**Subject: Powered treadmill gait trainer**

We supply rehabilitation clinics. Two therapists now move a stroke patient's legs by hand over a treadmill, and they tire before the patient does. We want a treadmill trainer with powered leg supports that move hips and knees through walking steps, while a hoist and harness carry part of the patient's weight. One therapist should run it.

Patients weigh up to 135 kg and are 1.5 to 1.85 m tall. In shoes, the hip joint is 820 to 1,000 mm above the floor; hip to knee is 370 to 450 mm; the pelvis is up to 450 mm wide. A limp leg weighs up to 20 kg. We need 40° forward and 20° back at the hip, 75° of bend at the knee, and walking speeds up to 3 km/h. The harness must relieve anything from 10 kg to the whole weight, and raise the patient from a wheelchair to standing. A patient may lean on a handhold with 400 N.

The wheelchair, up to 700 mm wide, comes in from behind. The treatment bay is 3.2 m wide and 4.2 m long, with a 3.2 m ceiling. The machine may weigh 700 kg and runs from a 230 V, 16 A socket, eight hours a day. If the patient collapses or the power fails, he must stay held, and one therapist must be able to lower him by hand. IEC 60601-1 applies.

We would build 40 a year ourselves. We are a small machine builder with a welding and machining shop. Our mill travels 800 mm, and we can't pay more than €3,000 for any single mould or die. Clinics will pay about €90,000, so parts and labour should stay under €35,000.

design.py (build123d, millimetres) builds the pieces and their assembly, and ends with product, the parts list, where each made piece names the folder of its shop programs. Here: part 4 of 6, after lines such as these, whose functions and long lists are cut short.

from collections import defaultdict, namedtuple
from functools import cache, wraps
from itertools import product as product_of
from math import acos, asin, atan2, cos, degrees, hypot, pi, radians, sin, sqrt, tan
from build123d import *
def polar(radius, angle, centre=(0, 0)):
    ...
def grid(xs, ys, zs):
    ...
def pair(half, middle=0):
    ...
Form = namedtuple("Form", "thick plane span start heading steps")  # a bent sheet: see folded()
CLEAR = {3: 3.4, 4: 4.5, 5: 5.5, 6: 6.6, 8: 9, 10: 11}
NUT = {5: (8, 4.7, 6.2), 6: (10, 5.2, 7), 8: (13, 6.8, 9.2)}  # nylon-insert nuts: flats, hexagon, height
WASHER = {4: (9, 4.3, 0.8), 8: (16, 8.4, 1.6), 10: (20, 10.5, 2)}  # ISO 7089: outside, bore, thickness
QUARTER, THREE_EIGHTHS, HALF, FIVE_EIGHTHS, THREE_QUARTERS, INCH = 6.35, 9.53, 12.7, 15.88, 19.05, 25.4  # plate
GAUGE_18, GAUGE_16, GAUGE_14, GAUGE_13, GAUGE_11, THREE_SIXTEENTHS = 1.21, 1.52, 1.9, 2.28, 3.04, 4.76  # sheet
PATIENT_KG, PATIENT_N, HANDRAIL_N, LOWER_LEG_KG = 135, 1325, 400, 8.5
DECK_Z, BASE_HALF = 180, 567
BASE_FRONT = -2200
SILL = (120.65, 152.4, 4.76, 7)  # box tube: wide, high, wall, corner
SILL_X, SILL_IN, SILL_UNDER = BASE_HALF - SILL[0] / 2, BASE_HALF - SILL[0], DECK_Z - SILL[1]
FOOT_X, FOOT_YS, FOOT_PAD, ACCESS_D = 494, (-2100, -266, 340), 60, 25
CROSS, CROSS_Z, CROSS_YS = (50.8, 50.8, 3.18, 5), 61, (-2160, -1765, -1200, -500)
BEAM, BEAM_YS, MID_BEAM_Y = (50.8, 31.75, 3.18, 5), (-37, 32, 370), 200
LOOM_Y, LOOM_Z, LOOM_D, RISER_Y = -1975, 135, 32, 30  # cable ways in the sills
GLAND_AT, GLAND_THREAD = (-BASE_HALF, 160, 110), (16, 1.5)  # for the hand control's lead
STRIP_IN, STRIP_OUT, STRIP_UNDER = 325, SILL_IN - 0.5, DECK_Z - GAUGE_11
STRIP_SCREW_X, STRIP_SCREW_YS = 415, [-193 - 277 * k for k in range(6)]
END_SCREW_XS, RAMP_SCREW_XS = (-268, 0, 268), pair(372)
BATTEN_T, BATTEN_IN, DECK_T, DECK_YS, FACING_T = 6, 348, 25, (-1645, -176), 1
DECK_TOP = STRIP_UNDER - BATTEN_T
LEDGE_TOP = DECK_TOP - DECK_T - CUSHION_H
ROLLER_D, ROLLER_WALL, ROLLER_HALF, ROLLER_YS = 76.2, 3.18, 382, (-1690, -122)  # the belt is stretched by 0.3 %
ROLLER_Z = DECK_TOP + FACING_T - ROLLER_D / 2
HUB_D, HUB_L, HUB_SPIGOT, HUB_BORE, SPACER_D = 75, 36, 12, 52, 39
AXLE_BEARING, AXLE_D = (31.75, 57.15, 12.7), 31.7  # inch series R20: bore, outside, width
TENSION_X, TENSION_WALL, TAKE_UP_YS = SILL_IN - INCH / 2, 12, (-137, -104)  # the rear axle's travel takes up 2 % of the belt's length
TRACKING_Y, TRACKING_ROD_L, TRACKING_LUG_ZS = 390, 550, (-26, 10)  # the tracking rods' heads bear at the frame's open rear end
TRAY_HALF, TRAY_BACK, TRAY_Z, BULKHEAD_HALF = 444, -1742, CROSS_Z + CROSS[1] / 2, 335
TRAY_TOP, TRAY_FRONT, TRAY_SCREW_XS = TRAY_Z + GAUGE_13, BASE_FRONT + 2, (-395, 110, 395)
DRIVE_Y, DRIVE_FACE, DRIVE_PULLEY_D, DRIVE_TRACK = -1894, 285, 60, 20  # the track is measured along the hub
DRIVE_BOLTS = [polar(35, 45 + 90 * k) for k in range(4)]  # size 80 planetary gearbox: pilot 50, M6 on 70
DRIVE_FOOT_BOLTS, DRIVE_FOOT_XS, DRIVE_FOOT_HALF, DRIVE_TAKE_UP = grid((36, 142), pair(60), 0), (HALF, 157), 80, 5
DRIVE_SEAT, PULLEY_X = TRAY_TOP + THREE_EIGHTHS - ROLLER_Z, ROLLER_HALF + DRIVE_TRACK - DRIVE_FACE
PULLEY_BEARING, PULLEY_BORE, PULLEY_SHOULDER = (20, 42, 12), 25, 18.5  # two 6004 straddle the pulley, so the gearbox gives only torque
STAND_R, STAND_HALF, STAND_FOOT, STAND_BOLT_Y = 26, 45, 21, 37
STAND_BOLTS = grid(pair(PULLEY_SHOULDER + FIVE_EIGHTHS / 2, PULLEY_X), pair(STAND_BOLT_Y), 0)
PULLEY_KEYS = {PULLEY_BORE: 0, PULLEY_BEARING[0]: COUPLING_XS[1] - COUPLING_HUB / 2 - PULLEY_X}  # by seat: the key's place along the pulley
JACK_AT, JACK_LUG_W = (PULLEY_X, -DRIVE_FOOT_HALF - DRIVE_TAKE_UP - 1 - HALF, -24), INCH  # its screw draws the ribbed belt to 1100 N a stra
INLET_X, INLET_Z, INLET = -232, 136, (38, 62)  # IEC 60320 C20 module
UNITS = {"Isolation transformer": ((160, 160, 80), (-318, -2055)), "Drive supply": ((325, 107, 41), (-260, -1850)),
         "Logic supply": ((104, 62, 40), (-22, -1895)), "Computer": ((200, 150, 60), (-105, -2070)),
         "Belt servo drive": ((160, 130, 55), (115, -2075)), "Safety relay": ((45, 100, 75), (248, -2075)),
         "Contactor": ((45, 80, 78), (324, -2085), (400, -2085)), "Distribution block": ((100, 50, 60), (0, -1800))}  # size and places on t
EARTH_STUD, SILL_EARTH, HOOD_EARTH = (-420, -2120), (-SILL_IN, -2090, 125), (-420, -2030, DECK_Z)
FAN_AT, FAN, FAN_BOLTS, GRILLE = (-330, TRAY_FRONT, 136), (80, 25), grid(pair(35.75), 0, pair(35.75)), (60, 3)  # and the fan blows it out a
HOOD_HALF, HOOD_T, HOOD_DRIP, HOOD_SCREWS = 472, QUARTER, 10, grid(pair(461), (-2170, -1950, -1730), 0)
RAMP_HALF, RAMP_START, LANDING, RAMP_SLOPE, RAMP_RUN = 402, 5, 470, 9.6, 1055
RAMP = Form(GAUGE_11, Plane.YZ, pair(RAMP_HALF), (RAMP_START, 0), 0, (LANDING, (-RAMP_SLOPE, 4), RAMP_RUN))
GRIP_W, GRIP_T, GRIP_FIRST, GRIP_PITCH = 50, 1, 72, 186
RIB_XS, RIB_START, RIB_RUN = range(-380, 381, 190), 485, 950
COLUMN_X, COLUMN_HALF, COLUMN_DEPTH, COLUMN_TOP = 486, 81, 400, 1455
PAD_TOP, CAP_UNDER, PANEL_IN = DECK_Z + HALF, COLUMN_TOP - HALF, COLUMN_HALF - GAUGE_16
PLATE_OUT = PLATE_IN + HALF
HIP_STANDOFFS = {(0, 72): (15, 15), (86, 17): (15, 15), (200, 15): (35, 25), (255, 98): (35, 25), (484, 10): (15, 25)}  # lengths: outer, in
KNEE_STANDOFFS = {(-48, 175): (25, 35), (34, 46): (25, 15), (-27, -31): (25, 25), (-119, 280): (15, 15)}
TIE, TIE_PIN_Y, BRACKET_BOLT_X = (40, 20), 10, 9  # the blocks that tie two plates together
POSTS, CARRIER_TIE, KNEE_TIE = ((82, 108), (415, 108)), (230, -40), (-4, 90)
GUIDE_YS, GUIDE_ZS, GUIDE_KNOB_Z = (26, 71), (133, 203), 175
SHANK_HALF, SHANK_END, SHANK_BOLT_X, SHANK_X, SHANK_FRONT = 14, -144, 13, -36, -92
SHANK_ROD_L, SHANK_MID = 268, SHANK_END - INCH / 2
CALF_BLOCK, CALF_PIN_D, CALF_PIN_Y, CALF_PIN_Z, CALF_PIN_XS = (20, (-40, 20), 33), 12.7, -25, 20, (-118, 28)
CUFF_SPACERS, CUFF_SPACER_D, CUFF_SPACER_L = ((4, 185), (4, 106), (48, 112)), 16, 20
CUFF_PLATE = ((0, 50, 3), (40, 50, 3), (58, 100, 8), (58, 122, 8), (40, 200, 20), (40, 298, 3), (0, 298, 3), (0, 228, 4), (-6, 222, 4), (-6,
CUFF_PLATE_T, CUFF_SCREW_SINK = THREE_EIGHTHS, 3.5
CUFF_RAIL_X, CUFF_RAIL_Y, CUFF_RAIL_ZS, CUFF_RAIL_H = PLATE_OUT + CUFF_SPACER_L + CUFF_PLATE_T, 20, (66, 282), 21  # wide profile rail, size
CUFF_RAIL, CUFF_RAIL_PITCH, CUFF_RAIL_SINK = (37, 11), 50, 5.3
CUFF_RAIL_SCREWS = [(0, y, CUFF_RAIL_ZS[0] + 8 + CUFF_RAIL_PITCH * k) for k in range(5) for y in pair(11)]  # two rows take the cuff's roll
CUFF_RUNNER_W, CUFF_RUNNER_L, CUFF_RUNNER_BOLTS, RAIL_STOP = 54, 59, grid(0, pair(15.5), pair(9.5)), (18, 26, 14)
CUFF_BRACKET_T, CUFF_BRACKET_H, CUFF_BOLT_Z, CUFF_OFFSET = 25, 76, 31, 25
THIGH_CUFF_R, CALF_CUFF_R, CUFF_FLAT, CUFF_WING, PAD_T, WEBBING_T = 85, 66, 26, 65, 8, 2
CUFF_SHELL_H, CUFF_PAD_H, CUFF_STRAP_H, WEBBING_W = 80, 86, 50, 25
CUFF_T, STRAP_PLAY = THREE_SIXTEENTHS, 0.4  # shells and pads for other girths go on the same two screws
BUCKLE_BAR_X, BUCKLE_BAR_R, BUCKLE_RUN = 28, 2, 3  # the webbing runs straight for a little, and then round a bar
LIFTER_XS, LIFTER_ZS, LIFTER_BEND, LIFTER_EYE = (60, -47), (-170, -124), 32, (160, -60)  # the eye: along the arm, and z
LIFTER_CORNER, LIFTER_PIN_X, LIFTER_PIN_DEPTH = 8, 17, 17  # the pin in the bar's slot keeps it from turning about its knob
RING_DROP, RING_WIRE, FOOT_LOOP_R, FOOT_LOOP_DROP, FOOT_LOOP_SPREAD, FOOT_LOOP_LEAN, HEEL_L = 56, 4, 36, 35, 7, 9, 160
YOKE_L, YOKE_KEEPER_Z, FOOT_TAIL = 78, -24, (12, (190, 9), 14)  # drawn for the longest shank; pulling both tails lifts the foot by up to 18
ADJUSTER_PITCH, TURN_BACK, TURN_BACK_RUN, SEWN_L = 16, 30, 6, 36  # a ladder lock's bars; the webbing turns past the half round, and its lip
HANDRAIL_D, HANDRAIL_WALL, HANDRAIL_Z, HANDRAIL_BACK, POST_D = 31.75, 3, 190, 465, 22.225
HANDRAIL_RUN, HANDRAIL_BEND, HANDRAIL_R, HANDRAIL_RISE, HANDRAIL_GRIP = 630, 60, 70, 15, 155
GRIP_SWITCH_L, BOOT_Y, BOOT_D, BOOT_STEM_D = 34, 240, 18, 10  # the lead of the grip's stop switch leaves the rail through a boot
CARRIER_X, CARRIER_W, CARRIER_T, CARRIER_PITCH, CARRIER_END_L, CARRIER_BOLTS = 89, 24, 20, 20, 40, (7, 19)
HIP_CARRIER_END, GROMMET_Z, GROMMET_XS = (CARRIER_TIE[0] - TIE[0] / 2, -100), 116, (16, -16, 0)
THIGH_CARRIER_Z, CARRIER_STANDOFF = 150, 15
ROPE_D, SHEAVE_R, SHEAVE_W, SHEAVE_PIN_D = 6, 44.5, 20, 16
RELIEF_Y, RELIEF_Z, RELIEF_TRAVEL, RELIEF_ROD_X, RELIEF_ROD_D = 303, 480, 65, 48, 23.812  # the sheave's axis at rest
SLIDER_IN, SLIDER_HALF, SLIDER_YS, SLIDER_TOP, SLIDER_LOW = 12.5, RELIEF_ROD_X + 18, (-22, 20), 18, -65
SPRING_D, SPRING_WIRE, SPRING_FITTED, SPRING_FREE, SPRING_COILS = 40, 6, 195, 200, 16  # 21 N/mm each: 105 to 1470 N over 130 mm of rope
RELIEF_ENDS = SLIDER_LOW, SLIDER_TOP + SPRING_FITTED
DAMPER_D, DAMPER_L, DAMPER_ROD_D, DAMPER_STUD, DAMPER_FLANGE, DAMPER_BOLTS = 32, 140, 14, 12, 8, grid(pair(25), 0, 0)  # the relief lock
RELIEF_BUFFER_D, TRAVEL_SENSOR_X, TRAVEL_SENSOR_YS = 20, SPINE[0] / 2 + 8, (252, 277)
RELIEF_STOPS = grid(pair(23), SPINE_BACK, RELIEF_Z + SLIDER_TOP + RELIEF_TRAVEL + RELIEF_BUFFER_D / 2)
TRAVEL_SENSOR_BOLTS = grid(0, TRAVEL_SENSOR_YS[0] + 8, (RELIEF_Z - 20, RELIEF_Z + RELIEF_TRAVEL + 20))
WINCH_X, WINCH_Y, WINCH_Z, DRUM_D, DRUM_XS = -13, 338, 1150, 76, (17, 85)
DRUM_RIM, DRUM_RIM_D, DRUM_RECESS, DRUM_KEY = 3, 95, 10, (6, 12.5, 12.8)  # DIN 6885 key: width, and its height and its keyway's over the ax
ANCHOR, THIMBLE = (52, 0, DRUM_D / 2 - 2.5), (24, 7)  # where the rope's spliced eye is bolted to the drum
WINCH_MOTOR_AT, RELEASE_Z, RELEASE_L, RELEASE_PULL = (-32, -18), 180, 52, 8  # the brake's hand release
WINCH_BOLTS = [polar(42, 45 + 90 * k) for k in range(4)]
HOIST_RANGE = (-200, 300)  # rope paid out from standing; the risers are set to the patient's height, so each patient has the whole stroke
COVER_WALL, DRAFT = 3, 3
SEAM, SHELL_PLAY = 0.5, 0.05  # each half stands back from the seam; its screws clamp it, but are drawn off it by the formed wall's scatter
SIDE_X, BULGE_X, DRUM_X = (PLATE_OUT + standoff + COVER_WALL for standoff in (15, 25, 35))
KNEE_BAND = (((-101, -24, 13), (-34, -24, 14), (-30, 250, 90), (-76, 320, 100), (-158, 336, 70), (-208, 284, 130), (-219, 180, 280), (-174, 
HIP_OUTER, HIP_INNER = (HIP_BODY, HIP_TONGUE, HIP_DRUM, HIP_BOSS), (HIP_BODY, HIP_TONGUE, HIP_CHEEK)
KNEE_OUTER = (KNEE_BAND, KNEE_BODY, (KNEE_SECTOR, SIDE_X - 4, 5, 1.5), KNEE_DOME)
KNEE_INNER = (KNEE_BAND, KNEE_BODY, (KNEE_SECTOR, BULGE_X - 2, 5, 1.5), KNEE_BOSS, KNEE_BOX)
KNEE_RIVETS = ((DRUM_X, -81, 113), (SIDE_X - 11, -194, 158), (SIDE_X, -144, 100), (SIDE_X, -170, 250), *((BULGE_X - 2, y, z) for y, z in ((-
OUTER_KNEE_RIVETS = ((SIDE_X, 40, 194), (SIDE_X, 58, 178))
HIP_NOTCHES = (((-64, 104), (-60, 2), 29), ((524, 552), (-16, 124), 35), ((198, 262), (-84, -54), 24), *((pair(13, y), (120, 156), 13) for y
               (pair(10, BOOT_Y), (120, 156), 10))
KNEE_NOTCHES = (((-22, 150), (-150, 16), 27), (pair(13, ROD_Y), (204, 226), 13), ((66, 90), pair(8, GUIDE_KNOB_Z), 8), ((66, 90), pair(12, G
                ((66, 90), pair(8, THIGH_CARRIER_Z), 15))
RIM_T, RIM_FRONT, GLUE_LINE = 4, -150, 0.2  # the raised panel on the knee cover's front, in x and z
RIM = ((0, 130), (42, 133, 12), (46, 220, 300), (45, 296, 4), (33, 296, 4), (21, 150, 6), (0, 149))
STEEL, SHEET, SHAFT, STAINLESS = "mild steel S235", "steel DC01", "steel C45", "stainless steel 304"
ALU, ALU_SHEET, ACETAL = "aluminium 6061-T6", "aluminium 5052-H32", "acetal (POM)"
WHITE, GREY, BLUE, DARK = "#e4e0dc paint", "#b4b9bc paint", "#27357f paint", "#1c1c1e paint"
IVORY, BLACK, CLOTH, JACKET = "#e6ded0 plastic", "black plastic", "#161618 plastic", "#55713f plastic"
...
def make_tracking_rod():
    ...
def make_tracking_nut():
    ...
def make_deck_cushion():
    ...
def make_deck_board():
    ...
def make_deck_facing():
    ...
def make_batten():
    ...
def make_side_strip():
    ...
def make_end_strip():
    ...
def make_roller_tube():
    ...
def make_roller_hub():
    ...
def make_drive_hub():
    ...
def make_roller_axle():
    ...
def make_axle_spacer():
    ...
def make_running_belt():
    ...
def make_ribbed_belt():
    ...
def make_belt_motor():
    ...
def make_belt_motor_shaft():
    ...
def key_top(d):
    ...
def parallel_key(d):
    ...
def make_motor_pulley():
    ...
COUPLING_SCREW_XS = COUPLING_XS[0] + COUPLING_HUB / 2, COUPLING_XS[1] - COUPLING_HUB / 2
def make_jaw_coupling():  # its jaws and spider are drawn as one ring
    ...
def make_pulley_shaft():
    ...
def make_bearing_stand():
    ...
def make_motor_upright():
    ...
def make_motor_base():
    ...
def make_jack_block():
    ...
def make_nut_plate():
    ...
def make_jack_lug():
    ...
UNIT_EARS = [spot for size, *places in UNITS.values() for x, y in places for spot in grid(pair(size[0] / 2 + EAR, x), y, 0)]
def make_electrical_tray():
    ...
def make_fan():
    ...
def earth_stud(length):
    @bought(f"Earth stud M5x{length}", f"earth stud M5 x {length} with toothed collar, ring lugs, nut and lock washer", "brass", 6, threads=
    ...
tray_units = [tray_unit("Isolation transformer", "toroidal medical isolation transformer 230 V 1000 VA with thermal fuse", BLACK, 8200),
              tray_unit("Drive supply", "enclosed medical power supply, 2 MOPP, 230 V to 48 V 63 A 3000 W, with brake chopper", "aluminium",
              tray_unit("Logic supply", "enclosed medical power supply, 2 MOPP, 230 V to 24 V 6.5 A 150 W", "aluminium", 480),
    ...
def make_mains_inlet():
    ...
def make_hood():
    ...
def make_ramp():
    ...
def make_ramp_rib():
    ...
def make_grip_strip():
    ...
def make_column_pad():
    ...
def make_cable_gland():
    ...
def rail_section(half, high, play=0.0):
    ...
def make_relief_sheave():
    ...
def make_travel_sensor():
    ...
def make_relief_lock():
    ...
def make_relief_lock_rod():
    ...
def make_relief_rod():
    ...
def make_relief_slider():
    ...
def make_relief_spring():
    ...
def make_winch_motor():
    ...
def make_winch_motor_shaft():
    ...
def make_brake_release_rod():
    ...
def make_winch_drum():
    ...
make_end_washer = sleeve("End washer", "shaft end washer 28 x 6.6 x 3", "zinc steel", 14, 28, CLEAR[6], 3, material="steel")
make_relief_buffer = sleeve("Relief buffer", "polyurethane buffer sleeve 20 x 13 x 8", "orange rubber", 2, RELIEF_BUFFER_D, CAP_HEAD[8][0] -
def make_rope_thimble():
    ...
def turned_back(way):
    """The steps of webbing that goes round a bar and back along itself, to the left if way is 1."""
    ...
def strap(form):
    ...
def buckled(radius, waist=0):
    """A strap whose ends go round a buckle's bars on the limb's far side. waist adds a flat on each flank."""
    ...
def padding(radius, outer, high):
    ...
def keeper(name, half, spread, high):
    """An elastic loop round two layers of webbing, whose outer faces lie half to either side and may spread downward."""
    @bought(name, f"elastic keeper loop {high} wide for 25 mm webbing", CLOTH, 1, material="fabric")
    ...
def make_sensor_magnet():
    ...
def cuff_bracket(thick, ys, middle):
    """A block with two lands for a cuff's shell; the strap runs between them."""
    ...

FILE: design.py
@made("Calf bracket", ALU, "aluminium")
def make_calf_bracket():
    with BuildPart() as p:
        cuff_bracket(HALF, (CALF_PIN_Y - 12, CUFF_FLAT / 2), 0)
        drilled(grid(STRAP_PLAY - HALF, CALF_PIN_Y, pair(CALF_PIN_Z)), X, CLEAR[6], HALF - STRAP_PLAY, head=(10.5, 6.5 - STRAP_PLAY))
    return p.part


LIFTER = Form(GAUGE_11, Plane.XY, LIFTER_ZS, (LIFTER_XS[0], SHANK_FRONT), 180, (LIFTER_XS[0] - LIFTER_XS[1], (LIFTER_BEND, 4), LIFTER_EYE[0] + 12))
LIFTERS = {1: LIFTER, -1: LIFTER._replace(plane=Plane((0, 0, 0), x_dir=-X, z_dir=-Z), span=(-LIFTER_ZS[1], -LIFTER_ZS[0]))}
LIFTER_ARM = Plane(stations(LIFTER)[2][0], x_dir=Vector(polar(1, 180 + LIFTER_BEND)), z_dir=Vector(polar(1, 90 + LIFTER_BEND)))


def lifter_bar(side):
    (low, high), (reach, eye) = LIFTER_ZS, LIFTER_EYE
    with BuildPart() as p:
        folded(LIFTER._replace(steps=LIFTER.steps[:2]))
        fillet(p.edges().filter_by(Axis.Y).group_by(Axis.X)[-1], LIFTER_CORNER)
        prism(((0, low), (14, low, 10), (74, eye - 36, 20), (reach + 12, eye - 12, 4), (reach + 12, eye + 12, 4), (72, eye - 12, 10), (12, high, 10), (0, high)), -GAUGE_11, 0, LIFTER_ARM)
        slot((0, SHANK_MID), (44, SHANK_MID), 8.5, 0, 2 * -SHANK_FRONT, Plane.XZ)
        drilled([LIFTER_ARM.from_local_coords(LIFTER_EYE)], -LIFTER_ARM.z_dir, CLEAR[6], GAUGE_11)
        if side < 0:
            mirror(about=Plane.YZ, mode=Mode.REPLACE)
    return p.part


@made("Left lifter bar", STAINLESS, "stainless steel")
def make_left_lifter_bar():
    return lifter_bar(1)


@made("Right lifter bar", STAINLESS, "stainless steel")
def make_right_lifter_bar():
    return lifter_bar(-1)


RING_BOLT = "swivel ring bolt M6 with a D-ring for 25 mm webbing"


@bought("Ring bolt", RING_BOLT, "chrome", 16, threads=[thread(6, 1, (0, 0, 0), (0, 0, -12))])
def make_ring_bolt():
    with BuildPart() as p:
        turned([(0, -12), (6, -12), (6, 0), (13, 0), (13, 15), (11, 16), (0, 16)])
        rod(6.4, 0, 7, (0, 0, 10), -Y, CUT)
        with Locations((0, 0, 10)):
            Sphere(4.02, mode=CUT)
    return p.part


@bought("D-ring", RING_BOLT, "chrome", 16)
def make_d_ring():
    with BuildPart() as p:
        path = Plane.YZ * outline(((-20, -RING_DROP, 6), (20, -RING_DROP, 6), (20, -20, 20), (-20, -20, 20)))
        with BuildSketch(Plane(path @ 0, z_dir=path % 0)):
            Circle(RING_WIRE / 2)
        sweep(path=path)
        rod(3.8, -20, 0)
        rod(7, -24, -10)
        Sphere(4)
    return p.part


def half_way(z, bend, steps):
    """Where webbing ends, and its heading there, from the middle of a bend at a height."""
    return stations(Form(WEBBING_T, Plane.XZ, (), (0, z), 0, ((bend[0] / 2, bend[1]), *steps)))[-1]


def either_way(z, bend, steps):
    """Webbing with the same steps on from both ends of a bend."""
    end, heading = half_way(z, bend, steps)
    return Form(WEBBING_T, Plane.XZ, pair(WEBBING_W / 2), (-end.X, end.Y), -heading, (*steps[::-1], bend, *steps))


YOKE_EYE, YOKE_NECK = (-180 - 2 * TURN_BACK, RING_WIRE / 2), (2.1, (TURN_BACK + FOOT_LOOP_SPREAD, BUCKLE_BAR_R))  # the yoke is stitched shut under the ring
YOKE_FORK = half_way(RING_WIRE / 2, YOKE_EYE, YOKE_NECK)[0].rotate(Axis.Z, -FOOT_LOOP_SPREAD)  # across and along a leg
FOOT_LOOP_SLANT = (FOOT_LOOP_R - YOKE_FORK.X) / tan(radians(FOOT_LOOP_SPREAD))
FOOT_LOOP_TOP = (FOOT_LOOP_R - YOKE_FORK.X) / sin(radians(FOOT_LOOP_SPREAD))
FOOT_YOKE = either_way(RING_WIRE / 2, YOKE_EYE, (*YOKE_NECK, YOKE_L + YOKE_FORK.Y, *turned_back(1), SEWN_L))
FOOT_LOOP = either_way(-FOOT_LOOP_TOP - FOOT_LOOP_DROP - FOOT_LOOP_R - WEBBING_T, (180, FOOT_LOOP_R),
                       (FOOT_LOOP_DROP, (FOOT_LOOP_SPREAD, FOOT_LOOP_R), FOOT_LOOP_SLANT - YOKE_L - ADJUSTER_PITCH, *turned_back(-1), *FOOT_TAIL))
HEEL_STRAP = Form(WEBBING_T, Plane.XY, pair(WEBBING_W / 2), (FOOT_LOOP_R + 2 * WEBBING_T, -WEBBING_W / 2), 90, (HEEL_L, (180, FOOT_LOOP_R + WEBBING_T), HEEL_L))
make_yoke_keeper = keeper("Yoke keeper", (YOKE_FORK.X + WEBBING_T - YOKE_KEEPER_Z * sin(radians(FOOT_LOOP_SPREAD))) / cos(radians(FOOT_LOOP_SPREAD)), FOOT_LOOP_SPREAD, 10)


@made("Foot yoke", "fabric", CLOTH)  # each end is sewn back round an adjuster's fixed bar
def make_foot_yoke():
    return strap(FOOT_YOKE)


@made("Foot strap", "fabric", CLOTH)
def make_foot_strap():
    return strap(FOOT_LOOP)


@made("Heel strap", "fabric", CLOTH)
def make_heel_strap():
    return strap(HEEL_STRAP)


# ---------------------------------------------------------------- cuffs

RAIL_STOP_ZS = CUFF_RAIL_ZS[0] - RAIL_STOP[2] / 2, CUFF_RAIL_ZS[1] + RAIL_STOP[2] / 2
CUFF_GUIDE = "wide profile rail size 21, 37 x 11, 216 long, with one block, static roll moment 230 N m"


def cuff_rail_plate(side):
    half = CUFF_PLATE_T / 2
    with BuildPart() as p:
        prism(CUFF_PLATE, -half, half, Plane.YZ)
        drilled(on_x(-side * half, CUFF_SPACERS), X * side, CLEAR[6], CUFF_PLATE_T, head=(11, CUFF_SCREW_SINK))
        tapped([(-side * half, CUFF_RAIL_Y + y, z) for _, y, z in (*CUFF_RAIL_SCREWS, *grid(0, 0, RAIL_STOP_ZS))], X * side, 4, CUFF_PLATE_T, blind=False)
    return p.part


@made("Left cuff rail plate", ALU, DARK)
def make_left_cuff_rail_plate():
    return cuff_rail_plate(1)


@made("Right cuff rail plate", ALU, DARK)
def make_right_cuff_rail_plate():
    return cuff_rail_plate(-1)


@bought("Cuff rail", CUFF_GUIDE, "blackened steel", 640)
def make_cuff_rail():
    wide, high = CUFF_RAIL
    with BuildPart() as p:
        prism(rail_section(wide / 2, high), *CUFF_RAIL_ZS)
        drilled(on_x(high, CUFF_RAIL_SCREWS), -X, CLEAR[4], high, head=(7.5, CUFF_RAIL_SINK))
    return p.part


@bought("Cuff rail block", CUFF_GUIDE, "steel", 200)
def make_cuff_rail_block():
    with BuildPart() as p:
        block((3, CUFF_RAIL_H), pair(CUFF_RUNNER_W / 2), pair(CUFF_RUNNER_L / 2 - 8))
        block((3.5, CUFF_RAIL_H - 1), pair(CUFF_RUNNER_W / 2 - 1), pair(CUFF_RUNNER_L / 2))  # end seals
        prism(rail_section(CUFF_RAIL[0] / 2, CUFF_RAIL[1], 0.04), *pair(CUFF_RUNNER_L), mode=CUT)
        threaded(on_x(CUFF_RAIL_H, CUFF_RUNNER_BOLTS), -X, 5, 8)
    return p.part


@made("Rail stop", ACETAL, IVORY)
def make_rail_stop():
    with BuildPart() as p:
        block((0, RAIL_STOP[0]), pair(RAIL_STOP[1] / 2), pair(RAIL_STOP[2] / 2), radius=2, about=Axis.X)
        drilled([(RAIL_STOP[0], 0, 0)], -X, CLEAR[4], RAIL_STOP[0], head=(8, 8))
    return p.part


@made("Thigh cuff bracket", ALU, "aluminium")
def make_thigh_cuff_bracket():
    with BuildPart() as p:
        floor, front = CUFF_BRACKET_T - STRAP_PLAY, -CUFF_OFFSET - CUFF_FLAT / 2
        cuff_bracket(CUFF_BRACKET_T, (front, CUFF_RUNNER_W / 2), -CUFF_OFFSET)
        drilled(on_x(-floor, CUFF_RUNNER_BOLTS), X, CLEAR[5], floor, head=(10, floor - 10))
        tapped([(-CUFF_BRACKET_T / 2, front, 0)], Y, 4, 10)
    return p.part


def cuff_forms(radius):
    """Shell, pad and strap of a cuff that lies toward -x of its bracket."""
    outside = radius - WEBBING_T
    wing = (CUFF_WING, outside - CUFF_T)
    return (Form(CUFF_T, Plane.XY, pair(CUFF_SHELL_H / 2), polar(outside, -CUFF_WING, (-radius, -CUFF_FLAT / 2)), 90 - CUFF_WING, (wing, CUFF_FLAT, wing)),
            padding(radius, outside - CUFF_T, CUFF_PAD_H), buckled(radius))


THIGH_CUFF, CALF_CUFF = cuff_forms(THIGH_CUFF_R), cuff_forms(CALF_CUFF_R)


def cuff_layer(form, hole):
    with BuildPart() as p:
        folded(form)
        drilled(grid(0, 0, pair(CUFF_BOLT_Z)), -X, hole, WEBBING_T + CUFF_T + PAD_T)
    return p.part


@made("Thigh cuff shell", ALU_SHEET, DARK)
def make_thigh_cuff_shell():
    return cuff_layer(THIGH_CUFF[0], CLEAR[6])


@made("Thigh cuff pad", "foam", CLOTH)  # cloth-faced neoprene
def make_thigh_cuff_pad():
    return cuff_layer(THIGH_CUFF[1], 12)


@made("Thigh cuff strap", "fabric", CLOTH)
def make_thigh_cuff_strap():
    return strap(THIGH_CUFF[2])


@made("Calf cuff shell", ALU_SHEET, DARK)
def make_calf_cuff_shell():
    return cuff_layer(CALF_CUFF[0], CLEAR[6])


@made("Calf cuff pad", "foam", CLOTH)
def make_calf_cuff_pad():
    return cuff_layer(CALF_CUFF[1], 12)


@made("Calf cuff strap", "fabric", CLOTH)
def make_calf_cuff_strap():
    return strap(CALF_CUFF[2])


# ---------------------------------------------------------------- handrails and cable carriers

def handrail_plane(side):
    """The plane of a handrail's bend: x runs forward along the rail, y toward the grip."""
    toward = Vector(-side * cos(radians(HANDRAIL_RISE)), 0, sin(radians(HANDRAIL_RISE)))
    return Plane((0, HANDRAIL_BACK, HANDRAIL_Z), x_dir=-Y, z_dir=toward.cross(Y))


def handrail_path(side):
    start, bent = Vector(HANDRAIL_RUN, 0), Vector(polar(HANDRAIL_R, HANDRAIL_BEND - 90, (HANDRAIL_RUN, HANDRAIL_R)))
    return handrail_plane(side) * Wire([Edge.make_line((0, 0), start), Edge.make_tangent_arc(start, X, bent),
                                        Edge.make_line(bent, bent + Vector(polar(HANDRAIL_GRIP, HANDRAIL_BEND)))])


def handrail(side):
    path = handrail_path(side)
    with BuildPart() as p:
        with BuildSketch(Plane(path @ 0, z_dir=path % 0)):
            Circle(HANDRAIL_D / 2)
            Circle(HANDRAIL_D / 2 - HANDRAIL_WALL, mode=CUT)
        sweep(path=path)
        drilled([(0, y, HANDRAIL_Z - HANDRAIL_D / 2) for y, _ in POSTS], Z, 22.5, 11)
        drilled([(0, BOOT_Y, HANDRAIL_Z - HANDRAIL_D / 2)], Z, BOOT_STEM_D, 6)
    return p.part


@made("Left handrail", STAINLESS, "chrome")
def make_left_handrail():
    return handrail(1)


@made("Right handrail", STAINLESS, "chrome")
def make_right_handrail():
    return handrail(-1)


@made("Handrail post", STAINLESS, "chrome")
def make_handrail_post():
    with BuildPart() as p:
        rod(POST_D, 0, HANDRAIL_Z - POSTS[0][1] - TIE[1] / 2 - 5)
        tapped([(0, 0, 0)], Z, 10, 18)
    return p.part

HANDRAIL_BORE = HANDRAIL_D - 2 * HANDRAIL_WALL - 0.35


@bought("Handrail cap", "end cap for 31.75 x 3 tube, polished", "chrome", 20, material="stainless steel")
def make_handrail_cap():
    bore = HANDRAIL_BORE
    with BuildPart() as p:
        turned([(0, 0), (bore - 3, 0), (bore - 3, -12), (bore, -12), (bore, 0), (HANDRAIL_D, 0), (HANDRAIL_D - 1, 2), (HANDRAIL_D - 10, 4), (0, 4.5)])
    return p.part


@bought("Grip stop switch", "thumb stop switch for the end of a 31.75 x 3 tube, polished, two NC contacts, 24 V", "chrome", 60, material="stainless steel")
def make_grip_stop_switch():
    with BuildPart() as p:
        turned([(0, -GRIP_SWITCH_L), (19, -GRIP_SWITCH_L), (19, -12), (HANDRAIL_BORE, -12), (HANDRAIL_BORE, 0), (HANDRAIL_D, 0), (HANDRAIL_D - 1, 2), (24, 2), (24, 4), (20, 5.5), (0, 6)])
    return p.part


@bought("Cable boot", "rubber cable boot 18 x 38 for a 10 hole", "black rubber", 9, material="rubber")
def make_cable_boot():
    with BuildPart() as p:
        turned([(5, -38), (BOOT_D, -38), (BOOT_D, -28), (12, -24), (BOOT_D, -20), (BOOT_D, 0), (BOOT_STEM_D + 0.4, 0), (BOOT_STEM_D + 0.4, 5), (5, 5)])
    return p.part


CARRIER_PIN = (HIP_CARRIER_END[0] + CARRIER_T / 2, HIP_CARRIER_END[1] - CARRIER_END_L)
THIGH_CARRIER_PIN = (GUIDE_YS[1] + CARRIER_STANDOFF + THREE_SIXTEENTHS + CARRIER_T / 2, THIGH_CARRIER_Z)
CARRIER_SCREWS = grid(0, -CARRIER_T / 2, [CARRIER_END_L - z for z in CARRIER_BOLTS])
CHAIN = "energy chain 18 x 16, pitch 20, 25 links, radius 28 both ways, with two pivoting end brackets"
CHEEK_D, INNER_CHEEK, OUTER_CHEEK = CARRIER_T - 1, (CARRIER_W / 2 - 3, CARRIER_W / 2 - 1.6), (CARRIER_W / 2 - 1.4, CARRIER_W / 2)


@bought("Carrier link", CHAIN, BLACK, 3, material="PA6")
def make_carrier_link():  # its radius stops are left undrawn
    web, far = pair(3, -CARRIER_PITCH / 2), (0, 0, -CARRIER_PITCH)
    with BuildPart() as p:
        block(pair(CARRIER_W / 2), pair(CHEEK_D / 2), web)
        block(pair(INNER_CHEEK[0]), pair(8), web, CUT)
        for way in BOTH:
            rod(CHEEK_D + 0.6, INNER_CHEEK[0], OUTER_CHEEK[0], along=X * way, mode=CUT)
            rod(CHEEK_D + 0.6, INNER_CHEEK[1], OUTER_CHEEK[1], far, X * way, CUT)
            ring(CHEEK_D, 8.2, *OUTER_CHEEK, along=X * way)
            rod(CHEEK_D, *INNER_CHEEK, far, X * way)
            rod(8, INNER_CHEEK[1], OUTER_CHEEK[1], far, X * way)
    return p.part


def carrier_end(name, cheek):
    @bought(name, CHAIN, BLACK, 8, material="PA6")
    def make_carrier_end():
        front = -CARRIER_T / 2
        with BuildPart() as p:
            block(pair(cheek[1]), (front, front + 2), (14, CARRIER_END_L))
            block(pair(cheek[1]), (CHEEK_D / 2 - 2, CHEEK_D / 2), (12, 16))  # the cables are tied to this bar
            for way in BOTH:
                prism(((-4, 0), (4, 0), (CHEEK_D / 2, 12), (CHEEK_D / 2, CARRIER_END_L), (front, CARRIER_END_L), (front, 12)), *sorted(way * x for x in cheek), Plane.YZ)
                rod(CHEEK_D, *cheek, along=X * way)
                if cheek == INNER_CHEEK:
                    rod(8, cheek[1], OUTER_CHEEK[1], along=X * way)
                else:
                    rod(8.2, *cheek, along=X * way, mode=CUT)
            drilled(CARRIER_SCREWS, Y, CLEAR[4], 2)
        return p.part
    return make_carrier_end


make_carrier_end, make_thigh_carrier_end = carrier_end("Carrier end", INNER_CHEEK), carrier_end("Thigh carrier end", OUTER_CHEEK)


@made("Thigh carrier bracket", ALU_SHEET, DARK)
def make_thigh_carrier_bracket():
    (near, far), face = pair(CARRIER_W / 2, CARRIER_X), -THREE_SIXTEENTHS / 2
    with BuildPart() as p:
        prism(((-17, -8, 3), (near - 8, -8, 6), (near - 4, 14, 3), (far, 14, 3), (far, CARRIER_END_L, 3), (near - 18, CARRIER_END_L, 6), (near - 24, 8, 3), (-17, 8, 3)), face, -face, Plane.XZ)
        drilled(grid(pair(BRACKET_BOLT_X), face, 0), Y, CLEAR[4], THREE_SIXTEENTHS)
        tapped([(CARRIER_X, face, z) for _, _, z in CARRIER_SCREWS], Y, 4, THREE_SIXTEENTHS, blind=False)
    return p.part


@bought("Cable grommet", "split rubber grommet for three cables, 48 x 24", "black rubber", 14, material="rubber")
def make_cable_grommet():
    with BuildPart() as p:
        block(pair(24), (72, 79), pair(12))
        block(pair(27), (78.2, 81), pair(15))
        drilled(grid(GROMMET_XS, 81, 0), -Y, 6.4, 9)
    return p.part


@made("Carrier bracket", ALU_SHEET, DARK)
def make_carrier_bracket():
    top, (near, far), face = HIP_CARRIER_END[1] - CARRIER_TIE[1], pair(CARRIER_W / 2, CARRIER_X), -THREE_SIXTEENTHS / 2
    with BuildPart() as p:
        prism(((-17, -44, 6), (near, -44, 8), (near, top - 26, 3), (far, top - 26, 3), (far, -29, 10), (17, -29, 3), (17, 8, 3), (-17, 8, 3)), face, -face, Plane.XZ)
        drilled(grid(pair(BRACKET_BOLT_X), face, 0), Y, 4.8, THREE_SIXTEENTHS)
        tapped(grid(CARRIER_X, face, [top - z for z in CARRIER_BOLTS]), Y, 4, THREE_SIXTEENTHS, blind=False)
    return p.part


# ---------------------------------------------------------------- covers

Cover = namedtuple("Cover", "steps notches fixings ports rivets")
HIP_COVERS, KNEE_COVERS = ([Cover(steps, notches, [(PLATE_OUT + lengths[k] + COVER_WALL, *spot) for spot, lengths in standoffs.items()], ports * k, rivets[k])
                            for k, steps in enumerate(halves)]
                           for halves, notches, standoffs, ports, rivets in (((HIP_OUTER, HIP_INNER), HIP_NOTCHES, HIP_STANDOFFS, (), ((), ())),
                                                                             ((KNEE_OUTER, KNEE_INNER), KNEE_NOTCHES, KNEE_STANDOFFS, CUFF_SPACERS, (OUTER_KNEE_RIVETS, KNEE_RIVETS))))


@cache
def trimmed(steps, notches):
    with BuildPart() as p:
        add(skin(steps, 0, -SEAM) - skin(steps, COVER_WALL, -SEAM))
        add([Solid.make_box(half + 1, ys[1] - ys[0], zs[1] - zs[0], Plane((-1, ys[0], zs[0]))) for ys, zs, half in notches], mode=CUT)
    return p.part


def shell(cover, way):
    """Half a cover, on the side of the seam that way names."""
    half = trimmed(cover.steps, cover.notches)
    with BuildPart() as p:
        add(half)
        if way < 0:
            mirror(about=Plane.YZ, mode=Mode.REPLACE)
        drilled([(way * x, y, z) for x, y, z in (*cover.fixings, *cover.rivets)], X * -way, 5, COVER_WALL)
        if cover.ports:
            drilled(on_x(way * SIDE_X, cover.ports), X * -way, CUFF_SPACER_D + 2, COVER_WALL)
    return p.part


@made("Left outer hip shell", "ABS", BLUE)
def make_left_outer_hip_shell():
    return shell(HIP_COVERS[0], 1)


@made("Left inner hip shell", "ABS", BLUE)
def make_left_inner_hip_shell():
    return shell(HIP_COVERS[1], -1)


@made("Right outer hip shell", "ABS", BLUE)
def make_right_outer_hip_shell():
    return shell(HIP_COVERS[0], -1)


@made("Right inner hip shell", "ABS", BLUE)
def make_right_inner_hip_shell():
    return shell(HIP_COVERS[1], 1)


@made("Left outer knee shell", "ABS", IVORY)
def make_left_outer_knee_shell():
    return shell(KNEE_COVERS[0], 1)


@made("Left inner knee shell", "ABS", IVORY)
def make_left_inner_knee_shell():
    return shell(KNEE_COVERS[1], -1)


@made("Right outer knee shell", "ABS", IVORY)
def make_right_outer_knee_shell():
    return shell(KNEE_COVERS[0], -1)


@made("Right inner knee shell", "ABS", IVORY)
def make_right_inner_knee_shell():
    return shell(KNEE_COVERS[1], 1)


@bought("Cover rivet", "dome-head nylon push rivet for a 5 hole", IVORY, 0.3, material="PA6")
def make_cover_rivet():  # drawn as squeezed in its hole
    with BuildPart() as p:
        turned([(0, -6), (4, -6), (5, -4.5), (5, 0), (9, 0), (8, 1.4), (4, 2.4), (0, 2.5)])
    return p.part


def front_rim(way):
    with BuildPart() as p:
        add(Pos(0, 0, -0.6 * RIM_T) * swelling(*KNEE_BAND, -0.8 * RIM_T))
        prism(RIM, -RIM_FRONT, 250, Plane.XZ, Mode.INTERSECT)
        add(swelling(*KNEE_BAND, -GLUE_LINE), mode=CUT)
        if way < 0:
            mirror(about=Plane.YZ, mode=Mode.REPLACE)
    return p.part


@made("Left front rim", "resin", IVORY)
def make_left_front_rim():
    return front_rim(1)


@made("Right front rim", "resin", IVORY)
def make_right_front_rim():
    return front_rim(-1)


# ---------------------------------------------------------------- assembly: place, body, joins and way in of each copy

PLACES, BODIES = defaultdict(list), defaultdict(list)
JOINS, JOINTS, STOPS, LOOPS, COUPLES, DRIVES, TOOLS, SPRINGS, CABLES, CARRIES = ([] for _ in range(10))
SIDE_NAME = {1: "left", -1: "right"}


def aim(at, way):
    return Plane(at, z_dir=way).location


def turn(side):
    return Rot(0, 0, 90 - 90 * side)


def flip(side):
    return Rot(0, 90 - 90 * side, 0)


class Bench:
    """A group of pieces that is put together in a frame of its own."""

    def __init__(self, name, frame, body):
        self.name, self.frame, self.body, self.steps = name, frame, body, []

    def point(self, at):
        return [round(v, 4) for v in (self.frame * Pos(*at)).position]

    def way(self, direction):
        return [round(v, 7) for v in (self.frame * Pos(*direction)).position - self.frame.position]

    def put(self, make, place=(0, 0, 0), way=Z, travel=80, body=None, also=False, in_place=None, **joins):
        """Places a copy. also: it comes in with the copy before. Further keywords name its joins."""
        PLACES[make.piece].append(self.frame * (place if isinstance(place, Location) else Pos(*place)))
        name = f"{make.piece}-{len(PLACES[make.piece])}"
        BODIES[body or self.body].append(name)
        if also:
            self.steps[-1]["put"].append(name)
        else:
            self.steps.append({"put": [name], **({"in_place": in_place} if in_place else {"from": self.way(way), "travel": travel} if self.steps else {})})
        JOINS.extend([name, other, kind] for kind, others in joins.items() for other in ([others] if isinstance(others, str) else others))
        return name

    def fit(self, make, spots, way, travel=40, body=None, **joins):
        """Copies that stand along way and come in along it, in one step."""
        return [self.put(make, aim(at, way), way, travel, body, k > 0, **joins) for k, at in enumerate(spots)]

    def detour(self, *moves):
        """The last step's way in has several moves, given from its place outward."""
        self.steps[-1] = {"put": self.steps[-1]["put"], "path": [self.way(move) for move in moves]}

    def screws(self, kind, size, length, spots, way, body=None, travel=None):
        return self.fit(screw(kind, size, length), spots, way, travel or length + 2, body)

    def bolts(self, size, length, spots, way):
        """Cap screws on washers."""
        self.fit(washer(size), spots, way, length)
        return self.screws("Cap", size, length, [Vector(at) + way * WASHER[size][2] for at in spots], way)

    def rivet_nuts(self, size, spots, way, wall):
        return self.fit(rivet_nut(size), spots, way, 20, crimp=wall)

    def aside(self, name, place=Location(), body=None):
        return Bench(f"{self.name} {name}".strip(), self.frame * place, body or self.body)

    def within(self, place, body=None):
        """The same group, seen from another frame."""
        view = Bench(self.name, self.frame * place, body or self.body)
        view.steps = self.steps
        return view

    def mount(self, group, way, travel):
        first = not self.steps
        self.steps += [{"group": group.name, "steps": group.steps}, {"put": ["@" + group.name], **({} if first else {"from": self.way(way), "travel": travel})}]

    def joint(self, name, kind, on, moves, at, axis, limits=None, stops=(), **more):
        JOINTS.append({"name": name, "type": kind, "on": on, "moves": moves, "at": self.point(at), "axis": self.way(axis), **({"range": list(limits)} if limits else {}), **more})
        STOPS.extend({"joint": name, "at": end, "between": list(copies)} for end, copies in zip(limits or (), stops))

    def via(self, *spots, body=None):
        return [(body or self.body, Vector(self.point(at))) for at in spots]


def cable(d, finish, points):
    spots = [at for _, at in points]
    legs = [b - a for a, b in zip(spots, spots[1:])]
    ways = [(a + b).normalized() for a, b in zip([legs[0], *legs], [*legs, legs[-1]])]
    CABLES.append({"d": d, "finish": finish, "through": [[body, list(at), list(way)] for (body, at), way in zip(points, ways)]})


def build_base(top):
    sills = {1: top.put(make_left_sill, (SILL_X, 0, DECK_Z - SILL[1] / 2))}
    ties = [top.put(make_cross_member, (0, y, CROSS_Z), -X, weld=sills[1]) for y in CROSS_YS]
    ties += [top.put(make_top_beam, (0, y, STRIP_UNDER - BEAM[1] / 2), -X, weld=sills[1]) for y in (*BEAM_YS, MID_BEAM_Y)]
    sills[-1] = top.put(make_right_sill, (-SILL_X, 0, DECK_Z - SILL[1] / 2), -X, weld=ties)
    pads = {}
    for side, sill_copy in sills.items():
        top.put(make_deck_ledge, Pos(side * SILL_IN, 0, LEDGE_TOP - THREE_EIGHTHS / 2) * flip(side), X * -side, weld=sill_copy)
        pads[side] = top.put(make_column_pad, (side * COLUMN_X, 0, DECK_Z), weld=sill_copy)
        for end, y in ((-1, ROLLER_YS[0]), (1, TAKE_UP_YS[1])):
            top.put(make_axle_bracket, Pos(side * TENSION_X, y, ROLLER_Z) * turn(end), X * -side, weld=sill_copy)
        top.put(make_tracking_lug, (side * TENSION_X, TRACKING_Y, ROLLER_Z), X * -side, weld=sill_copy)
        for y in FOOT_YS:
            top.put(make_leveller_pad, (side * FOOT_X, y, SILL_UNDER - FIVE_EIGHTHS), -Z, weld=sill_copy)
    top.put(make_beam_nosing, (0, BEAM_YS[0] - BEAM[0] / 2, STRIP_UNDER), -Y, weld=ties[len(CROSS_YS)])
    seat = top.put(make_nut_plate, (DRIVE_FACE, DRIVE_Y, TRAY_Z), weld=[ties[1], sills[1]])
    top.put(make_jack_lug, Vector(DRIVE_FACE, DRIVE_Y, ROLLER_Z) + JACK_AT, weld=seat)
    for tie, y in zip(ties, CROSS_YS[:2]):
        top.rivet_nuts(5, grid(TRAY_SCREW_XS, y, TRAY_Z), Z, tie)
    for tie, y, xs in zip(ties[len(CROSS_YS):], BEAM_YS, (END_SCREW_XS, RAMP_SCREW_XS, RAMP_SCREW_XS)):
        top.rivet_nuts(6, grid(xs, y, STRIP_UNDER), Z, tie)
    top.fit(make_cable_gland, [GLAND_AT], -X)
    top.fit(make_leveller, grid(pair(FOOT_X), FOOT_YS, 0), Z)
    top.steps[-1].update({"from": [0, 0, -1], "travel": 60})
    for side, sill_copy in sills.items():
        top.fit(make_access_plug, grid(side * FOOT_X, FOOT_YS[:2], DECK_Z), Z, press=sill_copy)
        top.fit(make_loom_bushing, [(side * SILL_IN, LOOM_Y, LOOM_Z)], X * -side, 15, press=sill_copy)
        top.put(make_loom_bushing, (side * COLUMN_X, RISER_Y, PAD_TOP), press=pads[side])
        for end, y in ((-1, BASE_FRONT), (1, COLUMN_DEPTH)):
            top.put(make_sill_plug, Pos(side * SILL_X, y, DECK_Z - SILL[1] / 2) * Rot(-90 * end, 0, 0), Y * end, press=sill_copy)


def build_belt_drive(drive):
    """The gear motor, and the pulley in bearings of its own, on one sliding base."""
    base = drive.put(make_motor_base, (0, 0, TRAY_TOP - ROLLER_Z))
    drive.put(make_motor_upright, way=-X, weld=base)
    drive.put(make_jack_block, (PULLEY_X, 4 - DRIVE_FOOT_HALF, JACK_AT[2]), weld=base)
    motor = drive.put(make_belt_motor, way=-X), drive.put(make_belt_motor_shaft, body="belt motor", also=True)
    drive.screws("Cap", 6, 16, on_x(HALF - 6.5, DRIVE_BOLTS), X)
    unit, journal = drive.aside("pulley", Pos(PULLEY_X, 0, 0), "belt motor"), PULLEY_BEARING[0]
    shaft = unit.put(make_pulley_shaft)
    unit.put(parallel_key(PULLEY_BORE), (0, 0, key_top(PULLEY_BORE)))
    wheel = unit.put(make_motor_pulley, way=X)
    unit.screws("Set", 6, 10, [(0, 0, key_top(PULLEY_BORE) + 10)], Z, travel=30)
    for way in BOTH:
        seat = aim((way * PULLEY_SHOULDER, 0, 0), X * way)
        unit.put(pulley_bearing[0], seat, X * way, press=shaft)
        unit.put(pulley_bearing[1], seat, body="base", also=True)
        unit.put(make_bearing_stand, turn(way) * Pos(PULLEY_SHOULDER, 0, 0), X * way, body="base")
    unit.put(parallel_key(journal), (PULLEY_KEYS[journal], 0, key_top(journal)))
    unit.put(make_jaw_coupling, (-PULLEY_X, 0, 0), -X)
    drive.mount(unit, X, 150)
    drive.screws("Cap", 8, 30, on_z(DRIVE_SEAT + STAND_FOOT, STAND_BOLTS), Z)
    drive.screws("Set", 6, 10, grid(COUPLING_SCREW_XS, 0, key_top(journal) + 10), Z, "belt motor", 30)
    drive.joint("belt motor", "hinge", "base", "belt motor", (0, 0, 0), -X)
    return motor, wheel


def build_treadmill(top):
    top.fit(make_deck_cushion, grid(pair(STRIP_SCREW_X), STRIP_SCREW_YS, LEDGE_TOP), Z)
    bed, tubes, hubs, end = top.aside("running bed"), [], [], ROLLER_HALF + HUB_L
    belt = bed.put(make_running_belt, (0, ROLLER_YS[0], ROLLER_Z))
    board = bed.aside("deck")
    deck = board.put(make_deck_board, (0, 0, DECK_TOP - DECK_T))
    board.put(make_deck_facing, (0, 0, DECK_TOP), glue=deck)
    bed.mount(board, X, 820)
    CARRIES.append({"on": [deck], "newtons": PATIENT_N})
    for name, y, make_hub in zip(("front roller", "rear roller"), ROLLER_YS, (make_drive_hub, make_roller_hub)):
        roller = bed.aside(name, Pos(0, y, ROLLER_Z), name)
        tubes += roller.fit(make_roller_tube, [(0, 0, 0)], X)
        hubs += [roller.fit(make, [(way * ROLLER_HALF, 0, 0)], X * way, weld=tubes[-1])[0] for way, make in zip(BOTH, (make_hub, make_roller_hub))]
        for way, hub in zip(BOTH, hubs[-2:]):
            seat = aim((way * (end - AXLE_BEARING[2]), 0, 0), X * way)
            roller.put(roller_bearing[1], seat, X * way, press=hub)
            roller.put(roller_bearing[0], seat, body="base", also=True)
        roller.put(make_roller_axle, Rot(0, 90, 0), X, 900, "base", glue=BODIES["base"][-2:])  # with retaining compound, against creep
        for way in BOTH:
            roller.fit(make_axle_spacer, [(way * end, 0, 0)], X * way, 80, "base")
        roller.joint(name, "hinge", "base", name, (0, 0, 0), -X)
        bed.mount(roller, X, 820)
    top.mount(bed, Z, 120)
    top.detour(Z * 20, Vector(0, -4, 12), Z * 90)  # the rear roller goes in under the nosing
    top.screws("Cap", 8, 30, grid(pair(TENSION_X), ROLLER_YS[0] - AXLE_D / 2 - TENSION_WALL, ROLLER_Z), -Y)
    for side in BOTH:  # a socket turns these from behind the frame, beside the ramp, with the belt running
        top.fit(washer(8), [(side * TENSION_X, TRACKING_Y, ROLLER_Z)], Y)
        tracker = top.aside(f"{SIDE_NAME[side]} tracking rod", aim((side * TENSION_X, TRACKING_Y + WASHER[8][2], ROLLER_Z), Y))
        tracker.put(make_tracking_nut, weld=tracker.put(make_tracking_rod, (0, 0, NUT[8][1] + 1)))
        top.mount(tracker, Y, TRACKING_ROD_L)

    chassis = top.aside("tray", Pos(0, 0, TRAY_Z))
    tray = chassis.put(make_electrical_tray)
    chassis.rivet_nuts(5, on_z(GAUGE_13, UNIT_EARS), Z, tray)
    chassis.put(earth_stud(10), (*EARTH_STUD, GAUGE_13))
    chassis.fit(nut(5), [(*EARTH_STUD, 0)], -Z)
    fan = Vector(FAN_AT) - Z * TRAY_Z
    chassis.put(make_fan, fan + Y * GAUGE_13, Y)
    chassis.screws("Button", 4, 10, [fan + spot for spot in FAN_BOLTS], -Y)
    top.mount(chassis, Z, 120)
    top.screws("Button", 5, 16, grid(TRAY_SCREW_XS, CROSS_YS[:2], TRAY_TOP), Z)
    drive = top.aside("belt drive", Pos(DRIVE_FACE, DRIVE_Y, ROLLER_Z))
    motor, wheel = build_belt_drive(drive)
    top.mount(drive, Z, 120)
    foot = top.within(drive.frame)
    ribbed = foot.put(make_ribbed_belt, (PULLEY_X, 0, 0), in_place="wound")  # endless: it is hung over roller and pulley before axle and stands go down
    foot.bolts(8, 45, [JACK_AT], -Y)
    foot.bolts(8, 25, on_z(DRIVE_SEAT, DRIVE_FOOT_BOLTS), Z)
    COUPLES.extend([{"follows": "belt motor", "drive": "front roller", "between": [wheel, hubs[0]], "belt": ribbed},
                    {"follows": "rear roller", "drive": "front roller", "between": tubes[::-1], "belt": belt}])
    DRIVES.append({"joint": "front roller", "by": motor, "rated": 28, "peak": 80, "speed": 1440})
    top.fit(earth_stud(5), [SILL_EARTH], X, 20)
    for make in tray_units:
        for x, y in UNITS[make.piece][1:]:
            top.put(make, Pos(x, y, TRAY_TOP) * turn(facing(y)), Z, 120)
    top.screws("Button", 5, 16, on_z(TRAY_TOP + 2, UNIT_EARS), Z)
    top.put(make_mains_inlet, (INLET_X, TRAY_FRONT, INLET_Z), -Y, snap=tray)

    for side in BOTH:
        top.put(make_batten, Pos(side * STRIP_SCREW_X, 0, DECK_TOP + BATTEN_T / 2) * flip(side), glue=deck)
        top.put(make_side_strip, Pos(side * STRIP_SCREW_X, 0, STRIP_UNDER + GAUGE_11 / 2) * flip(side))
    top.screws("Button", 6, 40, grid(pair(STRIP_SCREW_X), STRIP_SCREW_YS, DECK_Z), Z)
    CARRIES.append({"on": [top.put(make_end_strip, (0, 0, STRIP_UNDER))], "newtons": PATIENT_N})
    hood = top.aside("hood")
    CARRIES.append({"on": [hood.put(make_hood, (0, 0, DECK_Z))], "newtons": PATIENT_N})
    hood.fit(earth_stud(5), [HOOD_EARTH], -Z, 20)
    top.mount(hood, Z, 80)
    top.screws("Button", 5, 16, on_z(DECK_Z + HOOD_T, HOOD_SCREWS), Z)
    ramp = top.aside("ramp", Pos(0, 0, STRIP_UNDER))
    plate, brow = ramp.put(make_ramp), stations(RAMP)[2][0]
    for x in RIB_XS:
        ramp.put(make_ramp_rib, (x, RIB_START, -STRIP_UNDER), -Z, weld=plate)
    for run in range(GRIP_FIRST, LANDING + RAMP_RUN - GRIP_PITCH, GRIP_PITCH):
        tread = Pos(0, run, 0) if run < LANDING else Pos(0, brow.X, brow.Y) * Rot(-RAMP_SLOPE, 0, 0) * Pos(0, run - LANDING + GRIP_W, 0)
        ramp.put(make_grip_strip, tread * Pos(0, 0, GAUGE_11), glue=plate)
    top.mount(ramp, Z, 200)
    top.screws("Button", 6, 16, [*grid(END_SCREW_XS, BEAM_YS[0], DECK_Z), *grid(RAMP_SCREW_XS, BEAM_YS[1:], DECK_Z)], Z)

def build_winch(tower):
    """The drum and the sprung relief sheave, on the back of the right spine."""
    unit = tower.aside("relief unit", Pos(0, RELIEF_Y, RELIEF_Z), "relief")
    slider = unit.put(make_relief_slider)
    unit.put(make_relief_sheave, aim((0, 0, 0), X), body="relief sheave")
    unit.fit(dowel(SHEAVE_PIN_D, 70), [(-35, 0, 0)], X, 110, glue=slider)
    unit.fit(make_sensor_magnet, [(TRAVEL_SENSOR_X, SLIDER_YS[0] + 3, 0)], -Y, glue=slider)
    unit.fit(make_relief_rod, grid(pair(RELIEF_ROD_X), 0, SLIDER_LOW), Z, 90, "base")
    for x in pair(RELIEF_ROD_X):
        spring = unit.put(make_relief_spring, (x, 0, SLIDER_TOP), Z, SPRING_FREE, "base")
        SPRINGS.append({"copy": spring, "from": ["base", unit.point((x, 0, RELIEF_ENDS[1]))], "to": ["relief", unit.point((x, 0, SLIDER_TOP))]})
    heads = tower.screws("Cap", 8, 10, RELIEF_STOPS, Y)
    stops = [tower.fit(make_relief_buffer, [spot], Y, press=head)[0] for spot, head in zip(RELIEF_STOPS, heads)]
    tower.mount(unit, Y, 100)
    for way, z in zip((-1, 1), RELIEF_ENDS):
        tower.screws("Cap", 8, 25, grid(pair(RELIEF_ROD_X), RELIEF_Y, RELIEF_Z + z + way * HALF), Z * way)
    under = tower.within(Pos(0, RELIEF_Y, RELIEF_Z + SLIDER_LOW - HALF))
    under.put(make_relief_lock)
    under.put(make_relief_lock_rod, (0, 0, HALF), body="relief", also=True)
    under.detour(Z * -30, Y * 100)
    under.screws("Cap", 6, 20, on_z(-DAMPER_FLANGE, DAMPER_BOLTS), -Z)
    tower.put(make_travel_sensor, (TRAVEL_SENSOR_X, 0, 0), X)
    tower.screws("Cap", 4, 16, on_x(TRAVEL_SENSOR_X + 2, TRAVEL_SENSOR_BOLTS), X)
    unit.joint("relief", "slide", "base", "relief", (RELIEF_ROD_X, 0, 0), Z, (0, RELIEF_TRAVEL), [(slider, "Relief bracket-1"), (slider, stops[1])], holds_by="load")
    unit.joint("relief sheave", "hinge", "relief", "relief sheave", (0, 0, 0), X)

    winch, release = tower.within(Pos(WINCH_X, WINCH_Y, WINCH_Z)), Vector(*WINCH_MOTOR_AT, RELEASE_Z)
    motor = winch.put(make_winch_motor, way=-X, travel=110), winch.put(make_winch_motor_shaft, body="drum", also=True)
    pull = winch.put(make_brake_release_rod, release, body="brake release", also=True)
    winch.joint("brake release", "slide", "base", "brake release", release + Y * RELEASE_L / 2, Y, (0, RELEASE_PULL), [(pull, motor[0])] * 2)
    winch.screws("Cap", 6, 20, on_x(THREE_EIGHTHS, WINCH_BOLTS), X)
    reel = winch.aside("drum", Pos(DRUM_XS[0], 0, 0), "drum")
    drum = reel.put(make_winch_drum)
    reel.put(make_rope_thimble, ANCHOR)
    reel.screws("Button", 8, 20, [Vector(ANCHOR) + Z * THIMBLE[1]], Z)
    winch.mount(reel, X, 80)
    winch.fit(make_end_washer, [(DRUM_XS[1] - DRUM_RECESS, 0, 0)], X, body="drum")
    winch.screws("Button", 6, 16, [(DRUM_XS[1] - DRUM_RECESS + 3, 0, 0)], X, "drum")
    winch.joint("drum", "hinge", "base", "drum", (0, 0, 0), -X, [degrees(paid / ((DRUM_D + ROPE_D) / 2)) for paid in HOIST_RANGE])
    COUPLES.append({"follows": "hoist", "drive": "drum", "ratio": radians((DRUM_D + ROPE_D) / 2), "drum": drum})
    DRIVES.append({"joint": "drum", "by": motor, "rated": 70, "peak": 140, "speed": 300, "brake": True})
